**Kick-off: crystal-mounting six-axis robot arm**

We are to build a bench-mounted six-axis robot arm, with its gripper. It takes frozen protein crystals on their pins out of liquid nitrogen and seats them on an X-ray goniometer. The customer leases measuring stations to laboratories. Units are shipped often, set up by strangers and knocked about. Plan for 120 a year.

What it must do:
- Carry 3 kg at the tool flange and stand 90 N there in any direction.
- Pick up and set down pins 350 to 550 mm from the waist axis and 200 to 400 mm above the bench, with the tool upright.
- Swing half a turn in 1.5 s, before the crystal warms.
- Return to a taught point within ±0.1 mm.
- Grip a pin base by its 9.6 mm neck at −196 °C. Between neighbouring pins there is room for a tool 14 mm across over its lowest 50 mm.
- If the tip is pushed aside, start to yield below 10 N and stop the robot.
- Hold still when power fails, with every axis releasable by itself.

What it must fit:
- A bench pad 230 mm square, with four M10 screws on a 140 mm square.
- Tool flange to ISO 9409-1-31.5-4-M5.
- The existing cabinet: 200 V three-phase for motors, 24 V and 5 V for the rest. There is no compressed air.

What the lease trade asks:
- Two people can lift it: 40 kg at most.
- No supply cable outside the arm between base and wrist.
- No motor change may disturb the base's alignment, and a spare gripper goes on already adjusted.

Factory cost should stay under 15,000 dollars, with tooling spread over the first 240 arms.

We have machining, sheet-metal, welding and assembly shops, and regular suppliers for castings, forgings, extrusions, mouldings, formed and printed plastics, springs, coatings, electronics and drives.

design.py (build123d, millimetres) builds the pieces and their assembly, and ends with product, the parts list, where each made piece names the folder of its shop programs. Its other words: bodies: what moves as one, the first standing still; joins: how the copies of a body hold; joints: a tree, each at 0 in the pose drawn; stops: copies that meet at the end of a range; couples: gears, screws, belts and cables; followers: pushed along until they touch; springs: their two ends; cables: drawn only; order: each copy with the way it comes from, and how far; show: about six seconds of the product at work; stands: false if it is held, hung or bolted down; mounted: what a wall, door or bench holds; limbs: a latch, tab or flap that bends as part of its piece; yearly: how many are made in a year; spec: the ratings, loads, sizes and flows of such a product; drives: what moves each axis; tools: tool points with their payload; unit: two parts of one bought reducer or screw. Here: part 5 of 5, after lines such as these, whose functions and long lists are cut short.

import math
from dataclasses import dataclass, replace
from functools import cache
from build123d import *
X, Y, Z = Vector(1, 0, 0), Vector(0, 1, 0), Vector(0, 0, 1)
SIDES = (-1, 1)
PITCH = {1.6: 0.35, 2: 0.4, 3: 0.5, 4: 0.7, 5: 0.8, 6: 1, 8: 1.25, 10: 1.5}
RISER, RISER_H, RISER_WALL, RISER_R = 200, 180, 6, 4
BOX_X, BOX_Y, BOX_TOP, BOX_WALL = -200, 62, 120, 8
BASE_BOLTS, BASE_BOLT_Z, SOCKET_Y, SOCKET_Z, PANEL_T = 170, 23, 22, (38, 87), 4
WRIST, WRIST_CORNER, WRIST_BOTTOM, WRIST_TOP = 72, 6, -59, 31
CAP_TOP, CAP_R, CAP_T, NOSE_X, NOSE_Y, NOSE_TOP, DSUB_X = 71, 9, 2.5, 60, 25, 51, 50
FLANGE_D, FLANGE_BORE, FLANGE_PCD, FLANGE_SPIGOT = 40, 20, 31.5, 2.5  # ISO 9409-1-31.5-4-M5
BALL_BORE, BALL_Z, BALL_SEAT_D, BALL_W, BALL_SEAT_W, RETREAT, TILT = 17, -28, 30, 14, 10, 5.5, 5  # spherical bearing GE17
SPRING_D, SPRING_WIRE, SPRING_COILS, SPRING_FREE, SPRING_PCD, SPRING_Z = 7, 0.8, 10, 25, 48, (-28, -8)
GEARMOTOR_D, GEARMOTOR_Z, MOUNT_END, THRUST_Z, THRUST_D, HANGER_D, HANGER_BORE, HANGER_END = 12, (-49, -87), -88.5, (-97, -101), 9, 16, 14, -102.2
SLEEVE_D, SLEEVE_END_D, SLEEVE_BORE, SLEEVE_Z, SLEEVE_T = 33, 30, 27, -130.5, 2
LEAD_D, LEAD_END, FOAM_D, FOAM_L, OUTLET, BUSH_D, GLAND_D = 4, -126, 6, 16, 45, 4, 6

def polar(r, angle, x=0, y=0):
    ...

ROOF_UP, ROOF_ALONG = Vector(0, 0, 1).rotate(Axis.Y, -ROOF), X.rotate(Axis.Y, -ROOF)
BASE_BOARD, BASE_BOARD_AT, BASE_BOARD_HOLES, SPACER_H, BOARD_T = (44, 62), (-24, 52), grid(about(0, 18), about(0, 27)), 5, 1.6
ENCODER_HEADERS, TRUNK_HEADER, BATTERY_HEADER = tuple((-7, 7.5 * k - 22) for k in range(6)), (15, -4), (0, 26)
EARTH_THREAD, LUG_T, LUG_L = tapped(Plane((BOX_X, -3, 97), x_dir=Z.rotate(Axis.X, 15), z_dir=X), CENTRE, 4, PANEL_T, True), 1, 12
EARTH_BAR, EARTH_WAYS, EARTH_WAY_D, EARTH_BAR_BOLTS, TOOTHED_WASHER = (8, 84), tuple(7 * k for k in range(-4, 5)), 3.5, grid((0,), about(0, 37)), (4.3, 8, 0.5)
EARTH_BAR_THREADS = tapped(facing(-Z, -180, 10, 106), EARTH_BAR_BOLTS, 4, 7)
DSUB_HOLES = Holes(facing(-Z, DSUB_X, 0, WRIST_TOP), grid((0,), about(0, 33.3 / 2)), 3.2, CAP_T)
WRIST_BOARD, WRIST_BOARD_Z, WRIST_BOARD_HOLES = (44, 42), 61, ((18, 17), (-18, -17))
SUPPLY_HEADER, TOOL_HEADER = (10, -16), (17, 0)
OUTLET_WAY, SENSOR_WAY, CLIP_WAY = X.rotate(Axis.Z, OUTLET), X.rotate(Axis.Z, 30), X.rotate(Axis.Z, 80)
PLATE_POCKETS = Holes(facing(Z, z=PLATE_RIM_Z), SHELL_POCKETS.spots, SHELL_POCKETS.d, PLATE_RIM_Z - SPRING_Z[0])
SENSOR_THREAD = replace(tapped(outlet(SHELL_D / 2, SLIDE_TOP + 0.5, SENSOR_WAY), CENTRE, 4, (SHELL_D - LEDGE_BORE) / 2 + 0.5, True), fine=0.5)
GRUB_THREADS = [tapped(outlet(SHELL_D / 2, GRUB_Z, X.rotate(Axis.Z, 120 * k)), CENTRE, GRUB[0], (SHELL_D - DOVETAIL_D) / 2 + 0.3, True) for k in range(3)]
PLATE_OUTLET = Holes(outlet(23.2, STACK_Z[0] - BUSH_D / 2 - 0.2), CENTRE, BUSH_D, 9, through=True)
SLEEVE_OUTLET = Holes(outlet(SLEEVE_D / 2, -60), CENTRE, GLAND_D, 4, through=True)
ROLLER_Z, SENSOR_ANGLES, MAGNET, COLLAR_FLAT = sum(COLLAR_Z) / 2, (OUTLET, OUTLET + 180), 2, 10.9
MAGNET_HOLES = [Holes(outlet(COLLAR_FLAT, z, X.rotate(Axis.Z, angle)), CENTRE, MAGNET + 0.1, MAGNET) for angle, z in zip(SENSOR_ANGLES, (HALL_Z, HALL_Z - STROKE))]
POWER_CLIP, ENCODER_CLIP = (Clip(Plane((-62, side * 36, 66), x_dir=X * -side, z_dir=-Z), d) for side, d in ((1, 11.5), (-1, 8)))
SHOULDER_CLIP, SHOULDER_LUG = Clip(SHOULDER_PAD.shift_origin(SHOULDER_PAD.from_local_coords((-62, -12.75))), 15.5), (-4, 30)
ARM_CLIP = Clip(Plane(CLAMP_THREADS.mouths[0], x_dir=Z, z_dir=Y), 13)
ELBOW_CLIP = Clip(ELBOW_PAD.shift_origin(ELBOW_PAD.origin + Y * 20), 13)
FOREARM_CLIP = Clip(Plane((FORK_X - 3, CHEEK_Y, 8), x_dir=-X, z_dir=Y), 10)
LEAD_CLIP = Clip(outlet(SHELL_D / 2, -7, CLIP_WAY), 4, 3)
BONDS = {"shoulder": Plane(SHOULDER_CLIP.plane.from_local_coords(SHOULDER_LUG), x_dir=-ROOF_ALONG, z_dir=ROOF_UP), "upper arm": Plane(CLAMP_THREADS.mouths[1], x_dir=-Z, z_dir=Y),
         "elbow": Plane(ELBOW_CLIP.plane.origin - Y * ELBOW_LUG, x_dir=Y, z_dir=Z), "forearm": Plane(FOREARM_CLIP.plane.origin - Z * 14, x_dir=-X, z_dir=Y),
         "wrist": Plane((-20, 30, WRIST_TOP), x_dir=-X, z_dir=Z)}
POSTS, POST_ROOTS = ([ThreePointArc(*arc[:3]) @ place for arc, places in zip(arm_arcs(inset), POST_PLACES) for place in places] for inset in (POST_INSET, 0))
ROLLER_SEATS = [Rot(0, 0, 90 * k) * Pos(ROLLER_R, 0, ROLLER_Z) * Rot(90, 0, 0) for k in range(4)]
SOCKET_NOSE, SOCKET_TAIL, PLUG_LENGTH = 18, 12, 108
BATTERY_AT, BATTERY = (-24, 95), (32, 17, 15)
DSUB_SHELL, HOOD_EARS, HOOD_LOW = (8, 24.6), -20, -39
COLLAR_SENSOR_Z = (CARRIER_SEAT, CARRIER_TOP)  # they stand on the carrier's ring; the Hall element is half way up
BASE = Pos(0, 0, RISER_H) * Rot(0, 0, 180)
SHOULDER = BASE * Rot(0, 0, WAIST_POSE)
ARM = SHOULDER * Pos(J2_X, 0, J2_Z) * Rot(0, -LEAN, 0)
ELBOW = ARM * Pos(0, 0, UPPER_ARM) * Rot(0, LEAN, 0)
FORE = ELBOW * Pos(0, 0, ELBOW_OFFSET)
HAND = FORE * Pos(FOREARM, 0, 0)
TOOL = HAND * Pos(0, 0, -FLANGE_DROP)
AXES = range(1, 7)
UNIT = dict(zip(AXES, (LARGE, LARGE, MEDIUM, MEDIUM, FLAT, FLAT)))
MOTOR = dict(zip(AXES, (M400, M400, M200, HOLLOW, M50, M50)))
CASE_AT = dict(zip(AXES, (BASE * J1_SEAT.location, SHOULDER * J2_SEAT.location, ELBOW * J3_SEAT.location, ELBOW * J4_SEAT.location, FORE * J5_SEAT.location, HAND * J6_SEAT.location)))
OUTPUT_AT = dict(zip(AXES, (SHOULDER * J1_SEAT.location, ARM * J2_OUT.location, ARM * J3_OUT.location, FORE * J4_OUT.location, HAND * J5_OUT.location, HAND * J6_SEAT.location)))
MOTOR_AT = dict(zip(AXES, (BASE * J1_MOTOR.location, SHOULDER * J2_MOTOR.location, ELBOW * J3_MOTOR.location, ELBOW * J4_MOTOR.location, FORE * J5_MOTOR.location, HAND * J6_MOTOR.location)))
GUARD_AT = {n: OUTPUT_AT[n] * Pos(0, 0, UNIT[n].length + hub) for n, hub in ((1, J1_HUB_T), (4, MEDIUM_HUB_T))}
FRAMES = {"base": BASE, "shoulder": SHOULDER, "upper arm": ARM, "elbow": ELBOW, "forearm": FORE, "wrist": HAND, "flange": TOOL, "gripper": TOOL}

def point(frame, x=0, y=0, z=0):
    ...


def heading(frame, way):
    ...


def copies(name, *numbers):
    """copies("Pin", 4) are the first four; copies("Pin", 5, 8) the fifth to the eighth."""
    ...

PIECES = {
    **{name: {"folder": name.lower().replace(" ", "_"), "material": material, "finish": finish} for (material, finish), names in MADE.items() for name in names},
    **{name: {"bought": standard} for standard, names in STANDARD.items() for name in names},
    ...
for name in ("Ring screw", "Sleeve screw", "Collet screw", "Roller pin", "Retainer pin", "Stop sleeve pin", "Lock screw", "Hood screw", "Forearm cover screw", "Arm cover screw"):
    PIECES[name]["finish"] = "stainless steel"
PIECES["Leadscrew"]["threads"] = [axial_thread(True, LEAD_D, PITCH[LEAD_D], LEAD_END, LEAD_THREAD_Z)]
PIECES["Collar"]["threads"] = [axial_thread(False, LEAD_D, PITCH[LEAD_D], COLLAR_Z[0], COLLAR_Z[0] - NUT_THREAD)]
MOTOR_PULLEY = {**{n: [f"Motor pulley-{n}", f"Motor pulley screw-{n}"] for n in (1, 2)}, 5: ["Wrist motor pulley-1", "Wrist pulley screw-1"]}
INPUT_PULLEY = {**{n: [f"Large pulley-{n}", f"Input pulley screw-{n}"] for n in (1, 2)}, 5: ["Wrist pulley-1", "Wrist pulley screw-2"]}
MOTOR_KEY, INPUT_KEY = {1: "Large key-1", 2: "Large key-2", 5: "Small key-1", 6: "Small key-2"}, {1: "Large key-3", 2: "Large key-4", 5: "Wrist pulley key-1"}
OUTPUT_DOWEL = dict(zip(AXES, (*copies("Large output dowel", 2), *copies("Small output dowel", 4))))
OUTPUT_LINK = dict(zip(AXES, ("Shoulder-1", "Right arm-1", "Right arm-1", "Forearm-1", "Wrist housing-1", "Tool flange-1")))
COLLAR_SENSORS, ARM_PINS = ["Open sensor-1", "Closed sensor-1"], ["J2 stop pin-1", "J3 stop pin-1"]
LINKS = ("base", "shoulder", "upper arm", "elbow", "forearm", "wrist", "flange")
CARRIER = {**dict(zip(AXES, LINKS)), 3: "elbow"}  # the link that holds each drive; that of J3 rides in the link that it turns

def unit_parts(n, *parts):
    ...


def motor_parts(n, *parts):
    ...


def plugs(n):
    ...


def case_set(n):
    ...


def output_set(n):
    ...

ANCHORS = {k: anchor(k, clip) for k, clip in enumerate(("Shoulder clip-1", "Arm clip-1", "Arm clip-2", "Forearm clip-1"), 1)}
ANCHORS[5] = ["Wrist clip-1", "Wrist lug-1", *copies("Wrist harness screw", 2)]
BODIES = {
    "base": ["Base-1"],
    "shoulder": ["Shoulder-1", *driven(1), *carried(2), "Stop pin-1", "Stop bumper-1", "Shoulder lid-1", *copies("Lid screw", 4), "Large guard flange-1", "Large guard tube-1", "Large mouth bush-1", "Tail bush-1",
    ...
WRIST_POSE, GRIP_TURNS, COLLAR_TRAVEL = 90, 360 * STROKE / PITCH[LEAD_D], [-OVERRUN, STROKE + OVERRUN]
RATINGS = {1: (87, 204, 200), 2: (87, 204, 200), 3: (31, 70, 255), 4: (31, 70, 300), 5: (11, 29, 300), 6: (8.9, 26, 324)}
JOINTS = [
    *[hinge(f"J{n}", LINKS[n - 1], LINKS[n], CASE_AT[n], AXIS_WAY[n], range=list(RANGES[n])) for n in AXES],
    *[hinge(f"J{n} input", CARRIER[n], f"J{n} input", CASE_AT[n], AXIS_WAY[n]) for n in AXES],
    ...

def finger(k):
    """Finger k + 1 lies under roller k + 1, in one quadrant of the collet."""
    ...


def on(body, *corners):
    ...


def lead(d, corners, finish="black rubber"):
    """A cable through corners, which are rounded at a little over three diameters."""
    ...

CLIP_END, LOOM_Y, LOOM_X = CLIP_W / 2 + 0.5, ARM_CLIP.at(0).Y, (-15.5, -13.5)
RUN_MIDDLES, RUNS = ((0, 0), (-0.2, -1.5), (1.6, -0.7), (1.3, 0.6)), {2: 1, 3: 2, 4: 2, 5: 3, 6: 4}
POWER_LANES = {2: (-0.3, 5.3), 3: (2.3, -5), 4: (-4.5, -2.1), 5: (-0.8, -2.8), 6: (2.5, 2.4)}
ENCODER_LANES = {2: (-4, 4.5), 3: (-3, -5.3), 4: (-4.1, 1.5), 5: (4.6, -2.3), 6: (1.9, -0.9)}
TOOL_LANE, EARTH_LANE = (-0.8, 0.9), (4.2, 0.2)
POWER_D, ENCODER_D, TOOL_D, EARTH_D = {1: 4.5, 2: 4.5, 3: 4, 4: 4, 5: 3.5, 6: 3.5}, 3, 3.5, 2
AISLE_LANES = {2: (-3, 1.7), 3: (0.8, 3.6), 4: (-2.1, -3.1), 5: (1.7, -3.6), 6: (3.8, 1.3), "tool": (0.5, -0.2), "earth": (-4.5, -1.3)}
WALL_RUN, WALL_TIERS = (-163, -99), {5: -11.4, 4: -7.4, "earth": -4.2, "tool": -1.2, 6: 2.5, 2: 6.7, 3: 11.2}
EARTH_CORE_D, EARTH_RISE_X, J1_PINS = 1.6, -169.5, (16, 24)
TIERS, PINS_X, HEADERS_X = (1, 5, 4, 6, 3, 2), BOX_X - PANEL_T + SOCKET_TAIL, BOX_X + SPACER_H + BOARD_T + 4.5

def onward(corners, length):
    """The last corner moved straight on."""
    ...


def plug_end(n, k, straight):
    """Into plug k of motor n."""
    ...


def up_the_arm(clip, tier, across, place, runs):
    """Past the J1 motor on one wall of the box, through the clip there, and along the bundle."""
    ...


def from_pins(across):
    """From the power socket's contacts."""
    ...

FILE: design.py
def power_cable(n):
    if n == 1:
        return lead(POWER_D[n], on("base", (PINS_X, *J1_PINS), (-181, *J1_PINS)) + plug_end(1, 0, 11), "orange rubber")
    past, corners, straight = {2: (15, [], 39), 3: (15, on("elbow", (-42, 0, 32)), 20), 4: (60, [], 14), 5: (19, on("forearm", (211, 60, -20), (165, 60, -20)), 14), 6: (13.5, [], 11.5)}[n]
    way = up_the_arm(POWER_CLIP, WALL_TIERS[n], AISLE_LANES[n], POWER_LANES[n], RUNS[n])
    return lead(POWER_D[n], from_pins(AISLE_LANES[n]) + onward(way, past) + corners + plug_end(n, 0, straight), "orange rubber")


def header(x, y, out=0):
    """Over a plug on the encoder board."""
    return HEADERS_X + out, BASE_BOARD_AT[0] + x, BASE_BOARD_AT[1] + y


def encoder_cable(n):
    spot = ENCODER_HEADERS[TIERS.index(n)]
    start = on("base", header(*spot), header(*spot, 12))
    if n == 1:
        return lead(ENCODER_D, start + plug_end(1, 1, 11), "green rubber")
    past, corners, straight = {2: (11, [], 33), 3: (11, on("elbow", (-42, 4, 44)), 20), 4: (58, [], 12), 5: (16, on("forearm", (208, 60, -15), (168, 60, -15)), 12), 6: (13.5, [], 11.5)}[n]
    way = up_the_arm(ENCODER_CLIP, 4 * TIERS.index(n) - 12, polar(2.5, 72 * TIERS.index(n) + 198), ENCODER_LANES[n], RUNS[n])
    return lead(ENCODER_D, start + onward(way, past) + corners + plug_end(n, 1, straight), "green rubber")


def lug_end(link, seat, straight):
    """Into the barrel of an earth lug."""
    return on(link, *(seat.from_local_coords((-LUG_L - x, 0, 1.8)) for x in (straight, 0)))


def bar_end(k):
    """Up behind the J1 motor and into way k of the earth bar."""
    x, y, z = EARTH_BAR_THREADS.plane.from_local_coords((0, -EARTH_WAYS[k], EARTH_BAR[0] / 2))
    return on("base", (EARTH_RISE_X, y, z - 18), (EARTH_RISE_X, y, z), (x - 2, y, z))


def to_the_bar(d, y, z, k):
    """From the earth contact, or from the end of a motor cable's jacket."""
    return lead(d, on("base", (PINS_X, y, z), (EARTH_RISE_X, y, z)) + bar_end(k), EARTH_GREEN)


def earth_tail(link, clip, start, straight):
    """From its splice on the earth lead, just past the link's clip."""
    middle, way = on(link, clip.at(0))[0][1], Vector(heading(FRAMES[link], clip.plane.x_dir * math.copysign(1, start)))
    passing = min((spot for body, spot in EARTH_WAY if body == link and (spot - middle).dot(way) > 0), key=lambda spot: (spot - middle).length)
    splice, end = passing + way * (CLIP_END - (passing - middle).dot(way)), lug_end(link, BONDS[link], straight)
    return lead(EARTH_D, [(link, splice), (link, splice + way * (abs(start) - CLIP_END)), *end], EARTH_GREEN)


def tool_outlet(body, *corners, way=OUTLET_WAY):
    return on(body, *(way * r + Z * z for r, z in corners))


def sensor_wire(angle, shift, finish):
    """Supply, signal or return of a collar sensor; the three lie side by side."""
    r, z = 12.4 + shift, SLEEVE_OUTLET.plane.origin.Z - shift
    down = [(*polar(r, OUTLET + (angle - OUTLET) * k / 6), -70 - 6 * k) for k in range(7)]
    return lead(0.6, tool_outlet("gripper", (SLEEVE_D / 2, z), (r, z)) + on("gripper", *down, (*polar(r, angle), COLLAR_SENSOR_Z[1])), finish)


EARTH_GREEN, EARTH_WAY = "#9fc428 rubber", up_the_arm(POWER_CLIP, WALL_TIERS["earth"], AISLE_LANES["earth"], EARTH_LANE, 4)
HOOD_MOUTH, CAP_HEADER_Z = WRIST_TOP + HOOD_LOW, WRIST_BOARD_Z - BOARD_T - 4.5
SENSOR_COUPLER, GRIPPER_COUPLER = ((70, 10, -64), (80, 35, -103)), ((68, 15, -54), (90, 45, -82))
CABLES = [
    *[cable(n) for cable in (power_cable, encoder_cable) for n in AXES],
    lead(EARTH_D, bar_end(0)[::-1] + on("base", (EARTH_RISE_X, -8, 72)) + lug_end("base", EARTH_THREAD.plane, 13), EARTH_GREEN),
    to_the_bar(EARTH_D, 7, 40, 1), to_the_bar(EARTH_CORE_D, *J1_PINS, 2),
    *[to_the_bar(EARTH_CORE_D, SOCKET_Y + 2 * AISLE_LANES[n][0], SOCKET_Z[0] + 2 * AISLE_LANES[n][1], k) for k, n in enumerate((2, 4, 3, 5, 6), 3)],
    lead(EARTH_D, bar_end(8)[::-1] + onward(EARTH_WAY, 8) + on("wrist", (8, 29, 45)) + lug_end("wrist", BONDS["wrist"], 6), EARTH_GREEN),
    earth_tail("shoulder", SHOULDER_CLIP, 20, 8), earth_tail("upper arm", ARM_CLIP, 24, 12), earth_tail("elbow", ELBOW_CLIP, 40, 12), earth_tail("forearm", FOREARM_CLIP, -22, 10),
    *[lead(16, on("base", (BOX_X - PANEL_T - PLUG_LENGTH, SOCKET_Y, z), (x, SOCKET_Y, z), (x, SOCKET_Y, 9 - RISER_H), (x - 70, y, 9 - RISER_H))) for z, x, y in zip(SOCKET_Z, (-363, -385), (-10, 50))],
    lead(TOOL_D, on("base", (PINS_X, SOCKET_Y + 6, 82), (-179, SOCKET_Y + 6, 82)) + onward(up_the_arm(POWER_CLIP, WALL_TIERS["tool"], AISLE_LANES["tool"], TOOL_LANE, 4), 3)
         + on("wrist", *((SUPPLY_HEADER[0], -SUPPLY_HEADER[1], z) for z in (CAP_HEADER_Z - 4.5, CAP_HEADER_Z))), "grey rubber"),
    lead(3, on("base", (PINS_X, SOCKET_Y - 6, 80), (-176, SOCKET_Y - 6, 80), header(*TRUNK_HEADER, 13), header(*TRUNK_HEADER)), "grey rubber"),
    *[lead(1, on("base", *((BOX_X + x, BATTERY_AT[0] + side * 11, BATTERY_AT[1]) for x in (15, 22)), *(header(BATTERY_HEADER[0] + side * 0.6, BATTERY_HEADER[1], out) for out in (11, 0))), finish)
      for side, finish in zip(SIDES, ("red rubber", "black rubber"))],
    lead(1.2, on("wrist", (*TOOL_HEADER, CAP_HEADER_Z), (*TOOL_HEADER, 44), (DSUB_X, 0, 44), (DSUB_X, 0, WRIST_TOP + 7)), "grey rubber"),
    # Outside: two leads from the tool plug, each with a coupler and a loop that lets J6 turn
    lead(4.5, on("wrist", (DSUB_X + 3, -5, HOOD_MOUTH), (DSUB_X + 3, -5, -18), (64, -4, -38), SENSOR_COUPLER[0])),
    lead(4.5, on("wrist", (DSUB_X + 3, 0, HOOD_MOUTH), (DSUB_X + 3, 0, -18), (60, 4, -43), GRIPPER_COUPLER[0])),
    *[lead(11, on("wrist", *coupler), "black plastic") for coupler in (SENSOR_COUPLER, GRIPPER_COUPLER)],  # moulded M8 plugs and sockets
    lead(4, on("wrist", SENSOR_COUPLER[1], (84, 46, -120), (66, 76, -96), (45, 85, -44), (14, 90, -6), (-8, 76, -54)) + tool_outlet("flange", (40, 14), (40, SENSOR_THREAD.plane.origin.Z + 5.5), way=SENSOR_WAY)),
    lead(4, on("wrist", GRIPPER_COUPLER[1], (101, 60, -97), (76, 84, -68), (12, 96, -4), (-14, 70, -62)) + on("flange", LEAD_CLIP.at(19), LEAD_CLIP.at(-34))
         + tool_outlet("gripper", *((r, SLEEVE_OUTLET.plane.origin.Z) for r in (32, SLEEVE_BORE / 2)))),
    lead(1.5, tool_outlet("gripper", (24, SLEEVE_OUTLET.plane.origin.Z), (30, -52), (30, PLATE_OUTLET.plane.origin.Z), (2, PLATE_OUTLET.plane.origin.Z), (2, GEARMOTOR_Z[0]))),
    *[sensor_wire(angle, shift, finish) for angle in SENSOR_ANGLES for shift, finish in ((-0.65, "red rubber"), (0, "white rubber"), (0.65, "black rubber"))],
]


# ---------------------------------------------------------------- Order of assembly

def put(what, frame=None, way=None, travel=60):
    step = {"put": [what] if isinstance(what, str) else what}
    return {**step, "from": heading(frame, way), "travel": travel} if way else step


def put_by(what, frame, *moves):
    """The moves lead from its place outward."""
    return {"put": [what], "path": [heading(frame, move) for move in moves]}


def group(name, frame, way, travel, *steps):
    return [{"group": name, "steps": list(steps)}, put(f"@{name}", frame, way, travel)]


def dowel_steps(link):
    """The dowels are pressed into the bare link, with an anvil behind its hub, so that no reducer's bearing takes the force."""
    return [put(link), *[put(OUTPUT_DOWEL[n], OUTPUT_AT[n], -Z, 40) for n in AXES if OUTPUT_LINK[n] == link]]


def reducer_steps(n):
    """A unit with its pulley."""
    pulley, screw = INPUT_PULLEY[n]
    return [put(unit_parts(n)), put(INPUT_KEY[n], CASE_AT[n], Y, 20), put(pulley, CASE_AT[n], -Z, 30), put(screw, CASE_AT[n], -Y, 60)]


def plug_step(n):
    return put(plugs(n), MOTOR_AT[n], MOTOR[n].socket.z_dir, 40)


def shaft_steps(n):
    """A motor's pulley and plugs."""
    pulley, screw = MOTOR_PULLEY[n]
    return [put(MOTOR_KEY[n], MOTOR_AT[n], -X, 20), put(pulley, MOTOR_AT[n], Z, 50), put(screw, MOTOR_AT[n], X, 70), plug_step(n)]


def motor_steps(n, plate):
    return [put(plate), put(motor_parts(n), MOTOR_AT[n], -Z, 60), put(copies(f"J{n} motor screw", 4), MOTOR_AT[n], -Z, 90), *shaft_steps(n)]


def guard_group(n, size, travel, *more):
    return group(f"J{n} guard", GUARD_AT[n], Z, travel, put(f"{size} guard flange-1"), put(f"{size} mouth bush-1", GUARD_AT[n], Z, 20), put(f"{size} guard tube-1", GUARD_AT[n], -Z, 20), *more)


def anchor_steps(k, frame, way, travel):
    clip, lug, clip_screw, lug_screw = ANCHORS[k]
    return [put(copy, frame, way, travel) for copy in (clip, clip_screw, lug, lug_screw)]


def washer_steps(name, count, frame, way, travel):
    return [put(copies(f"{name} {part}", count), frame, way, travel) for part in ("washer", "screw")]


def belt_step(n):
    return {"put": [f"J{n} belt-1"], "in_place": "wound"}


def arm_plate_steps(side):
    k, way = (side + 3) // 2, Y * side
    return [put(f"Arm plate-{k}", ARM, way, 40), put(copies("Arm plate screw", len(POSTS) * (k - 1) + 1, len(POSTS) * k), ARM, way, 40)]


def cover_steps(side):
    k, way = (side + 3) // 2, Y * side
    return [put(f"{'Right' if side < 0 else 'Left'} arm cover-1", ARM, way, 50), put(copies("Arm cover screw", 2 * k - 1, 2 * k), ARM, way, 30),
            put(copies("Hood screw", 3 * k - 2, 3 * k), ELBOW, way, 90),
            put(f"Forearm cover-{k}", FORE, way, 90), put(copies("Forearm cover screw", 4 * k - 3, 4 * k), FORE, way, 80)]


# The gripper is built and tried on the bench, and goes on as a unit
GRIPPER_STEPS = [
    put("Back shell-1"), put("Guide shaft-1", TOOL, Z, 40), put("Key pin-1", TOOL, Y, 20), put("Lead clip-1", TOOL, CLIP_WAY, 20), put("Lead clip screw-1", TOOL, CLIP_WAY, 20),
    put(copies("Mount spring", 6), TOOL, -Z, 40),
    *group("tool plate", TOOL, -Z, 30, put("Tool plate-1"),
           *group("ball", TOOL, Z, 20, put(["Spherical outer ring-1", "Spherical inner ring-1"]), put("Slide bush-1", TOOL, Z, 20))),
    put("Retaining ring-1", TOOL, -Z, 30), put(copies("Ring screw", 8), TOOL, -Z, 40), put("Long cable bush-1", TOOL, OUTLET_WAY, 10),
    *group("collision sensor", TOOL, SENSOR_WAY, 30, put("Collision sensor-1"), put("Sensor nut-1", TOOL, -SENSOR_WAY, 30)),
    *group("gripper drive", TOOL, -Z, 30,
           put("Motor mount-1"), put(["Gear motor-1", "Gear motor shaft-1"], TOOL, Z, 60), put(copies("Gear motor screw", 2), TOOL, -Z, 20), put("Insulating disc-1", TOOL, -Z, 90),
           *group("hanger", TOOL, -Z, 90, put("Hanger-1"), put(["Thrust bearing seat washer-1", "Thrust bearing shaft washer-1"], TOOL, Z, 60), put("Leadscrew-1", TOOL, Z, 90),
                  put("Stop sleeve-1", TOOL, -Z, 30), put("Stop sleeve pin-1", TOOL, X, 20)),
           put("Leadscrew set screw-1", TOOL, X, 20), put("Collet-1", TOOL, -Z, 90)),
    put(copies("Collet screw", 4), TOOL, -Z, 150),
    *group("collar", TOOL, -Z, 90,
           put("Collar-1"), *[step for k, seat in enumerate(ROLLER_SEATS, 1) for step in (put(f"Roller-{k}", TOOL * seat, X, 15), put(f"Roller pin-{k}", TOOL * seat, Z, 25))],
           put("Nitrogen retainer-1", TOOL, -Z, 15), put("Retainer pin-1", TOOL, X, 20),
           *[put(f"Collar magnet-{k}", TOOL, holes.plane.z_dir, 10) for k, holes in enumerate(MAGNET_HOLES, 1)]),
    *group("sleeve", TOOL, -Z, 150, put("Sleeve-1"), *group("switches", TOOL, Z, 90, put("Switch carrier-1"), put(COLLAR_SENSORS, TOOL, Z, 20)), put("Short cable bush-1", TOOL, OUTLET_WAY, 10)),
    put(copies("Sleeve screw", 4), TOOL, -Z, 150),
]
ORDER = [
    put("Riser tube-1"), put("Riser foot-1", BASE, Z, 180), put("Riser top-1", BASE, Z, 30), put(copies("Base dowel", 2), BASE, Z, 20),
    *group("base", BASE, Z, 40,
           put("Base-1"),
           *group("J1 unit", BASE, Z, 60, *reducer_steps(1)), put(case_set(1), BASE, Z, 60),
           put("J1 belt-1", BASE, -Z, 110), put("J1 motor plate-1", BASE, -Z, 110), *washer_steps("J1 plate", 4, BASE, -Z, 110),
           put_by("Earth bar-1", BASE, -Z * 50, X * 30 - Y * 10, -Z * 80), *washer_steps("Earth bar", 2, BASE, -Z, 120),
           *[put_by(f"Flat clamp-{k}", BASE, Y * -side * 12, -Z * 90) for k, side in enumerate(SIDES, 1)],
           *[put_by(f"{name} clip-1", BASE, -Z * 25, Y * -side * 12, -Z * 60) for name, side in (("Power", 1), ("Encoder", -1))], put(copies("Clip screw", 2), BASE, -Z, 80),
           *group("connector plate", BASE, -X, 40,
                  put("Connector plate-1"), put(["Power socket-1", "Base socket-1"], BASE, -X, 30), put(copies("Socket screw", 8), BASE, -X, 30), put(copies("Board spacer", 4), BASE, X, 20),
                  put("Encoder board-1", BASE, X, 20), put(copies("Encoder board screw", 4), BASE, X, 25), put("Backup battery-1", BASE, X, 20),
                  put("Earth lug-1", BASE, X, 20), put("Earth screw-1", BASE, X, 20)),
           put(copies("Connector plate screw", 4), BASE, -X, 40), put("Floor cover-1", BASE, -Z, 20), put(copies("Floor screw", 5), BASE, -Z, 20),
           put("Stop block-1", BASE, X, 60), put(copies("Stop block screw", 2), BASE, X, 20), put(copies("Tongue screw", 2), BASE, Z, 40)),
    put(copies("Base bolt", 4), BASE, Z, 160),
    # The J1 motor rises through the riser's notch and its own plate, and its pulley enters the slack belt from below
    {"group": "J1 motor", "steps": [put(motor_parts(1)), *shaft_steps(1)]}, put_by("@J1 motor", BASE, -Z * 98, -X * 140), put(copies("J1 motor screw", 4), BASE, -Z, 90),
    put("Box cover-1", BASE, -Z, 20), put(copies("Box cover screw", 4), BASE, -Z, 20),
    *group("shoulder", BASE, Z, 60, *dowel_steps("Shoulder-1"), put("Stop pin-1", BASE, -Z, 40), put("Stop bumper-1", BASE, -Z, 20),
           put(["J2 bearing outer ring-1", "J2 bearing inner ring-1"], SHOULDER, Y, 50), put(copies("J2 buffer", 2), SHOULDER, Y, 30)),
    put(output_set(1), BASE, Z, 220), *guard_group(1, "Large", 260, put("Tail bush-1", GUARD_AT[1], -Z, 20)), *anchor_steps(1, SHOULDER, ROOF_UP, 140),
    *group("J2 unit", SHOULDER, -Y, 110, *reducer_steps(2)), put(case_set(2), SHOULDER, -Y, 90),
    *group("J2 motor", SHOULDER, ROOF_UP, 160, *motor_steps(2, "J2 motor bracket-1")), *washer_steps("J2 bracket", 3, SHOULDER, ROOF_UP, 80), belt_step(2),
    *group("right arm", ARM, -Y, 70, *dowel_steps("Right arm-1")), put(output_set(2), ARM, -Y, 50),
    *group("elbow", ARM, Y, 60,
           put("Elbow-1"), *anchor_steps(3, ELBOW, Z, 170),
           *group("J3 drive", ELBOW, -Y, 150,
                  put("J3 adapter-1"), put(motor_parts(3), ELBOW, Y, 40), put(copies("J3 motor screw", 4), ELBOW, -Y, 50),
                  put(unit_parts(3), ELBOW, -Y, 50), put("Coupling screw-1", CASE_AT[3], X, 60)),
           put(case_set(3), ELBOW, -Y, 60), plug_step(3),
           *group("J4 drive", ELBOW, X, 150,
                  put("J4 adapter-1"), put(unit_parts(4), ELBOW, X, 50), put(case_set(4), ELBOW, X, 50), put(motor_parts(4), ELBOW, -X, 40),
                  put(copies("J4 motor screw", 4), ELBOW, -X, 90), put("Coupling screw-2", CASE_AT[4], X, 60), plug_step(4)),
           put(copies("Adapter screw", 6), ELBOW, X, 60), put(["J3 bearing outer ring-1", "J3 bearing inner ring-1"], ELBOW, Y, 30), put(copies("J3 buffer", 2), ELBOW, Y, 30)),
    put(output_set(3), ARM, -Y, 50),
    *group("left arm", ARM, Y, 60, put("Left arm-1"), put(ARM_PINS, ARM, -Y, 40)), *anchor_steps(2, ARM, Y, 40),
    *arm_plate_steps(-1), put(copies("Tie rod", 2), ARM, Y, 250), put(copies("Tie nut", 2), ARM, -Y, 40), *arm_plate_steps(1), put(copies("Tie nut", 3, 4), ARM, Y, 40),
    *group("forearm", FORE, X, 120, *dowel_steps("Forearm-1")), put(output_set(4), FORE, X, 280), *guard_group(4, "Small", 400), put("Tube bush-1", ELBOW, -X, 20),
    put("Access plug-1", FORE, X, 150), *anchor_steps(4, FORE, Y, 90),
    *group("wrist housing", FORE, X, 100, *dowel_steps("Wrist housing-1")),
    *group("J5 unit", FORE, -Y, 120, *reducer_steps(5)), put(case_set(5), FORE, -Y, 100), put(output_set(5), FORE, Y, 170),
    put(["J5 bearing outer ring-1", "J5 bearing inner ring-1"], FORE, Y, 110), put("J5 trunnion-1", FORE, Y, 110), put(copies("Trunnion screw", 4), FORE, Y, 90),
    *group("J5 motor", FORE, -Y, 170, *motor_steps(5, "J5 motor plate-1")), put(copies("J5 plate screw", 4), FORE, -Y, 90), belt_step(5),
    *group("J6 drive", HAND, -Z, 130,
           put("J6 housing-1"), put(unit_parts(6), HAND, -Z, 50), put(case_set(6), HAND, -Z, 40),
           *group("J6 motor", HAND, Z, 30, put(motor_parts(6)), put(MOTOR_KEY[6], MOTOR_AT[6], -X, 20)),
           put(copies("J6 motor screw", 4), HAND, Z, 100), put("Coupling screw-3", HAND, X, 50), plug_step(6),
           *group("tool flange", HAND, -Z, 20, *dowel_steps("Tool flange-1"), put("Flange dowel-1", HAND, -Z, 20)), put(output_set(6), HAND, -Z, 25)),
    put(copies("J6 housing screw", 4), HAND, -Z, 60), put("Lock screw-1", HAND, X, 30), *anchor_steps(5, HAND, Z, 40),
    *group("wrist cap", HAND, Z, 70,
           put("Wrist cap-1"), put("Gripper board-1", HAND, -Z, 90), put(copies("Gripper board screw", 2), HAND, -Z, 90),
           *[put_by(f"Screwlock nut-{k}", HAND, Z * 3, Y * -spot.Y, -Z * 60) for k, spot in enumerate(DSUB_HOLES.mouths, 1)],
           put("Tool socket-1", HAND, -Z, 60), put(copies("Screwlock", 2), HAND, -Z, 60)),
    put("Cap screw-1", HAND, -X, 20), put("Cap screw-2", HAND, X, 40), put("Tool plug-1", HAND, -Z, 60), put(copies("Jack screw", 2), HAND, -Z, 40),
    put("Shoulder lid-1", SHOULDER, ROOF_UP, 30), put(copies("Lid screw", 4), SHOULDER, ROOF_UP, 30), put("Elbow hood-1", ELBOW, Z, 120), *cover_steps(-1), *cover_steps(1),
    put("Tool adapter-1", TOOL, -Z, 30), put(copies("Shell bolt", 4), TOOL, -Z, 50),
    *group("gripper", TOOL, -Z, 30, *GRIPPER_STEPS), *[put(f"Shell set screw-{k}", TOOL, holes.plane.z_dir, 20) for k, holes in enumerate(GRUB_THREADS, 1)],
    put(["Power plug-1", "Base plug-1"], BASE, -X, 30),
]

product = {
    "name": "Crystal-mounting six-axis robot arm",
    "yearly": 120,
    "pieces": PIECES,
    "bodies": BODIES,
    # Every screw that goes into metal is set with medium threadlocker, except the earth screws, which their toothed lugs and washers lock,
    # and those of the lid, the hood and the plastic covers, which go in dry, with a nylon patch.
    "joins": [
        ["Riser foot-1", "Riser tube-1", "weld"], ["Riser top-1", "Riser tube-1", "weld"],  # TIG, dressed flush outside
        *[[pin, "Riser top-1", "press"] for pin in copies("Base dowel", 2)],
        *[[clamp, "Base-1", "glue"] for clamp in copies("Flat clamp", 2)], ["Backup battery-1", "Connector plate-1", "glue"], ["Stop pin-1", "Shoulder-1", "press"], ["Stop bumper-1", "Stop pin-1", "press"],
        *[[pin, "Left arm-1", "press"] for pin in ARM_PINS], *[[pad, link, "glue"] for axis, link in (("J2", "Shoulder-1"), ("J3", "Elbow-1")) for pad in copies(f"{axis} buffer", 2)],
        *[[OUTPUT_DOWEL[n], OUTPUT_LINK[n], "press"] for n in AXES],
        *[[plug, *motor_parts(n, "encoder"), "press"] for n in AXES for plug in plugs(n)],  # the plugs latch
        *[join for size, link in (("Large", "Shoulder-1"), ("Small", "Forearm-1"))
          for join in ([f"{size} guard flange-1", link, "glue"], *([f"{size} {part}-1", f"{size} guard flange-1", "glue"] for part in ("guard tube", "mouth bush")))],
        ["Tail bush-1", "Large guard tube-1", "glue"], ["Tube bush-1", "J4 encoder-1", "press"],
        # The reducers fix the joints along their axes, so the inner rings float on their journals
        *[[f"{axis} bearing outer ring-1", housing, "press"] for axis, housing in (("J2", "Shoulder-1"), ("J3", "Elbow-1"), ("J5", "Wrist housing-1"))],
        ["Slide bush-1", "Spherical inner ring-1", "press"], ["Key pin-1", "Back shell-1", "press"],
        ["Flange dowel-1", "Tool flange-1", "press"],  # m6 in the standard's H7 hole, so only snug, and shut in by the back shell
        ["Access plug-1", "Forearm-1", "snap"], ["Guide shaft-1", "Back shell-1", "press"], ["Spherical outer ring-1", "Tool plate-1", "press"],
        ["Short cable bush-1", "Sleeve-1", "press"], ["Long cable bush-1", "Tool plate-1", "press"],
        *[[pin, "Collar-1", "press"] for pin in (*copies("Roller pin", 4), "Retainer pin-1")],
        ["Stop sleeve pin-1", "Leadscrew-1", "press"], ["Switch carrier-1", "Sleeve-1", "glue"],
        *[[sensor, "Switch carrier-1", "glue"] for sensor in COLLAR_SENSORS], *[[magnet, "Collar-1", "glue"] for magnet in copies("Collar magnet", 2)],
    ],
    "joints": JOINTS,
    "stops": [{"joint": "retreat", "at": 0, "between": ["Tool plate-1", "Retaining ring-1"]}, {"joint": "retreat", "at": RETREAT, "between": ["Tool plate-1", "Back shell-1"]},
              {"joint": "collar", "at": COLLAR_TRAVEL[0], "between": ["Collar-1", "Switch carrier-1"]}, {"joint": "collar", "at": COLLAR_TRAVEL[1], "between": ["Collar-1", "Stop sleeve-1"]}],
    "couples": [
        *[{"follows": f"J{n} input", "drive": f"J{n}", "ratio": UNIT[n].ratio * (1 if CARRIER[n] == LINKS[n] else -1), "between": unit_parts(n, "wave generator", "flexspline"), "unit": True} for n in AXES],
        *[{"follows": f"J{n} rotor", "drive": f"J{n} input", "between": [MOTOR_PULLEY[n][0], INPUT_PULLEY[n][0]], "belt": f"J{n} belt-1"} for n in MOTOR_PULLEY],
        {"follows": "collar", "drive": "grip", "ratio": PITCH[LEAD_D] / 360, "between": ["Collar-1", "Leadscrew-1"]},
    ],
    "limbs": [finger(k) for k in range(4)],
    "followers": [{"joint": f"finger {k}", "between": [f"finger {k}", f"Roller-{k}"], "toward": -1} for k in range(1, 5)],
    "springs": [{"copy": f"Mount spring-{k}", "from": ["flange", point(TOOL, x, y, SPRING_Z[1])], "to": ["gripper", point(TOOL, x, y, SPRING_Z[0])]} for k, (x, y) in enumerate(PLATE_POCKETS.spots, 1)],

    "drives": [*[{"joint": f"J{n}", "by": motor_parts(n, "stator", "rotor"), "rated": rated, "peak": peak, "speed": speed, "brake": True} for n, (rated, peak, speed) in RATINGS.items()],
               {"joint": "grip", "by": ["Gear motor-1", "Gear motor shaft-1"], "rated": 0.04, "peak": 0.1, "speed": 1500}],  # the board limits its current to the rated 63 mA
    "tools": [{"on": "Tool flange-1", "at": point(TOOL), "payload_kg": 3}],
    # Rails, all from the controller's cabinet, whose stop circuit opens the drives' contactor and drops the brakes:
    #   lower socket: 200 V three-phase from each servo drive (peak: J1, J2 8.4 A; J3, J4 4.8 A; J5, J6 1.8 A), and 24 V 0.3 A to each brake from an output of its own,
    #   with one return, so that any axis is freed alone; an orange cable to each motor, with an earth core to its frame
    #   the earth pin has one lead, to the earth bar that is bolted to the base; from a terminal each run the six motors' earth cores, a strap to the connector plate,
    #   and a 1.5 mm2 lead through all the joints, spliced to a lug on each link; the base's bare foot earths the riser
    #   upper socket: 5 V 0.6 A and a serial pair for each encoder, through the encoder board and a green cable to each motor; the board adds 3.6 V from the backup cell
    #   upper socket: 24 V 0.3 A, two outputs and three inputs, through the grey cable to the gripper board: it drives the gear motor and feeds the open and closed sensors
    #   and the collision sensor, whose contact lies in the stop circuit
    # Fuses for the drives and brakes are the cabinet's; each board has its own. The two sockets differ in size, and so do the two plugs of each motor.
    "cables": CABLES,
    "order": ORDER,
    "show": [
        {"move": {"J1": 20, "J2": 62, "J3": -8, "J5": -54}, "seconds": 1.2},
        {"move": {"grip": GRIP_TURNS}, "seconds": 1.2},
        {"move": {"J2": 10, "J3": -15, "J5": 5}, "seconds": 0.7},
        {"move": {"J1": -160, "J2": 30, "J3": 15, "J4": 40, "J5": -125, "J6": 90}, "seconds": 1.4},
        {"move": {"grip": 0}, "seconds": 1.2},
        {"move": {"J1": 0, "J2": 0, "J3": 0, "J4": 0, "J5": 0, "J6": 0}, "seconds": 1.3},
    ],
    "stands": False,
    "mounted": ["Riser foot-1"],
    "spec": {"grams": 33000,  # estimate: arm 29 kg, riser and gripper with it
             "volts": 200, "mates": [["Tool flange-1", f"PCD {FLANGE_PCD}"]],
             "loads": [{"on": "Tool flange-1", "newtons": 90}]},  # the payload at three times its weight
}
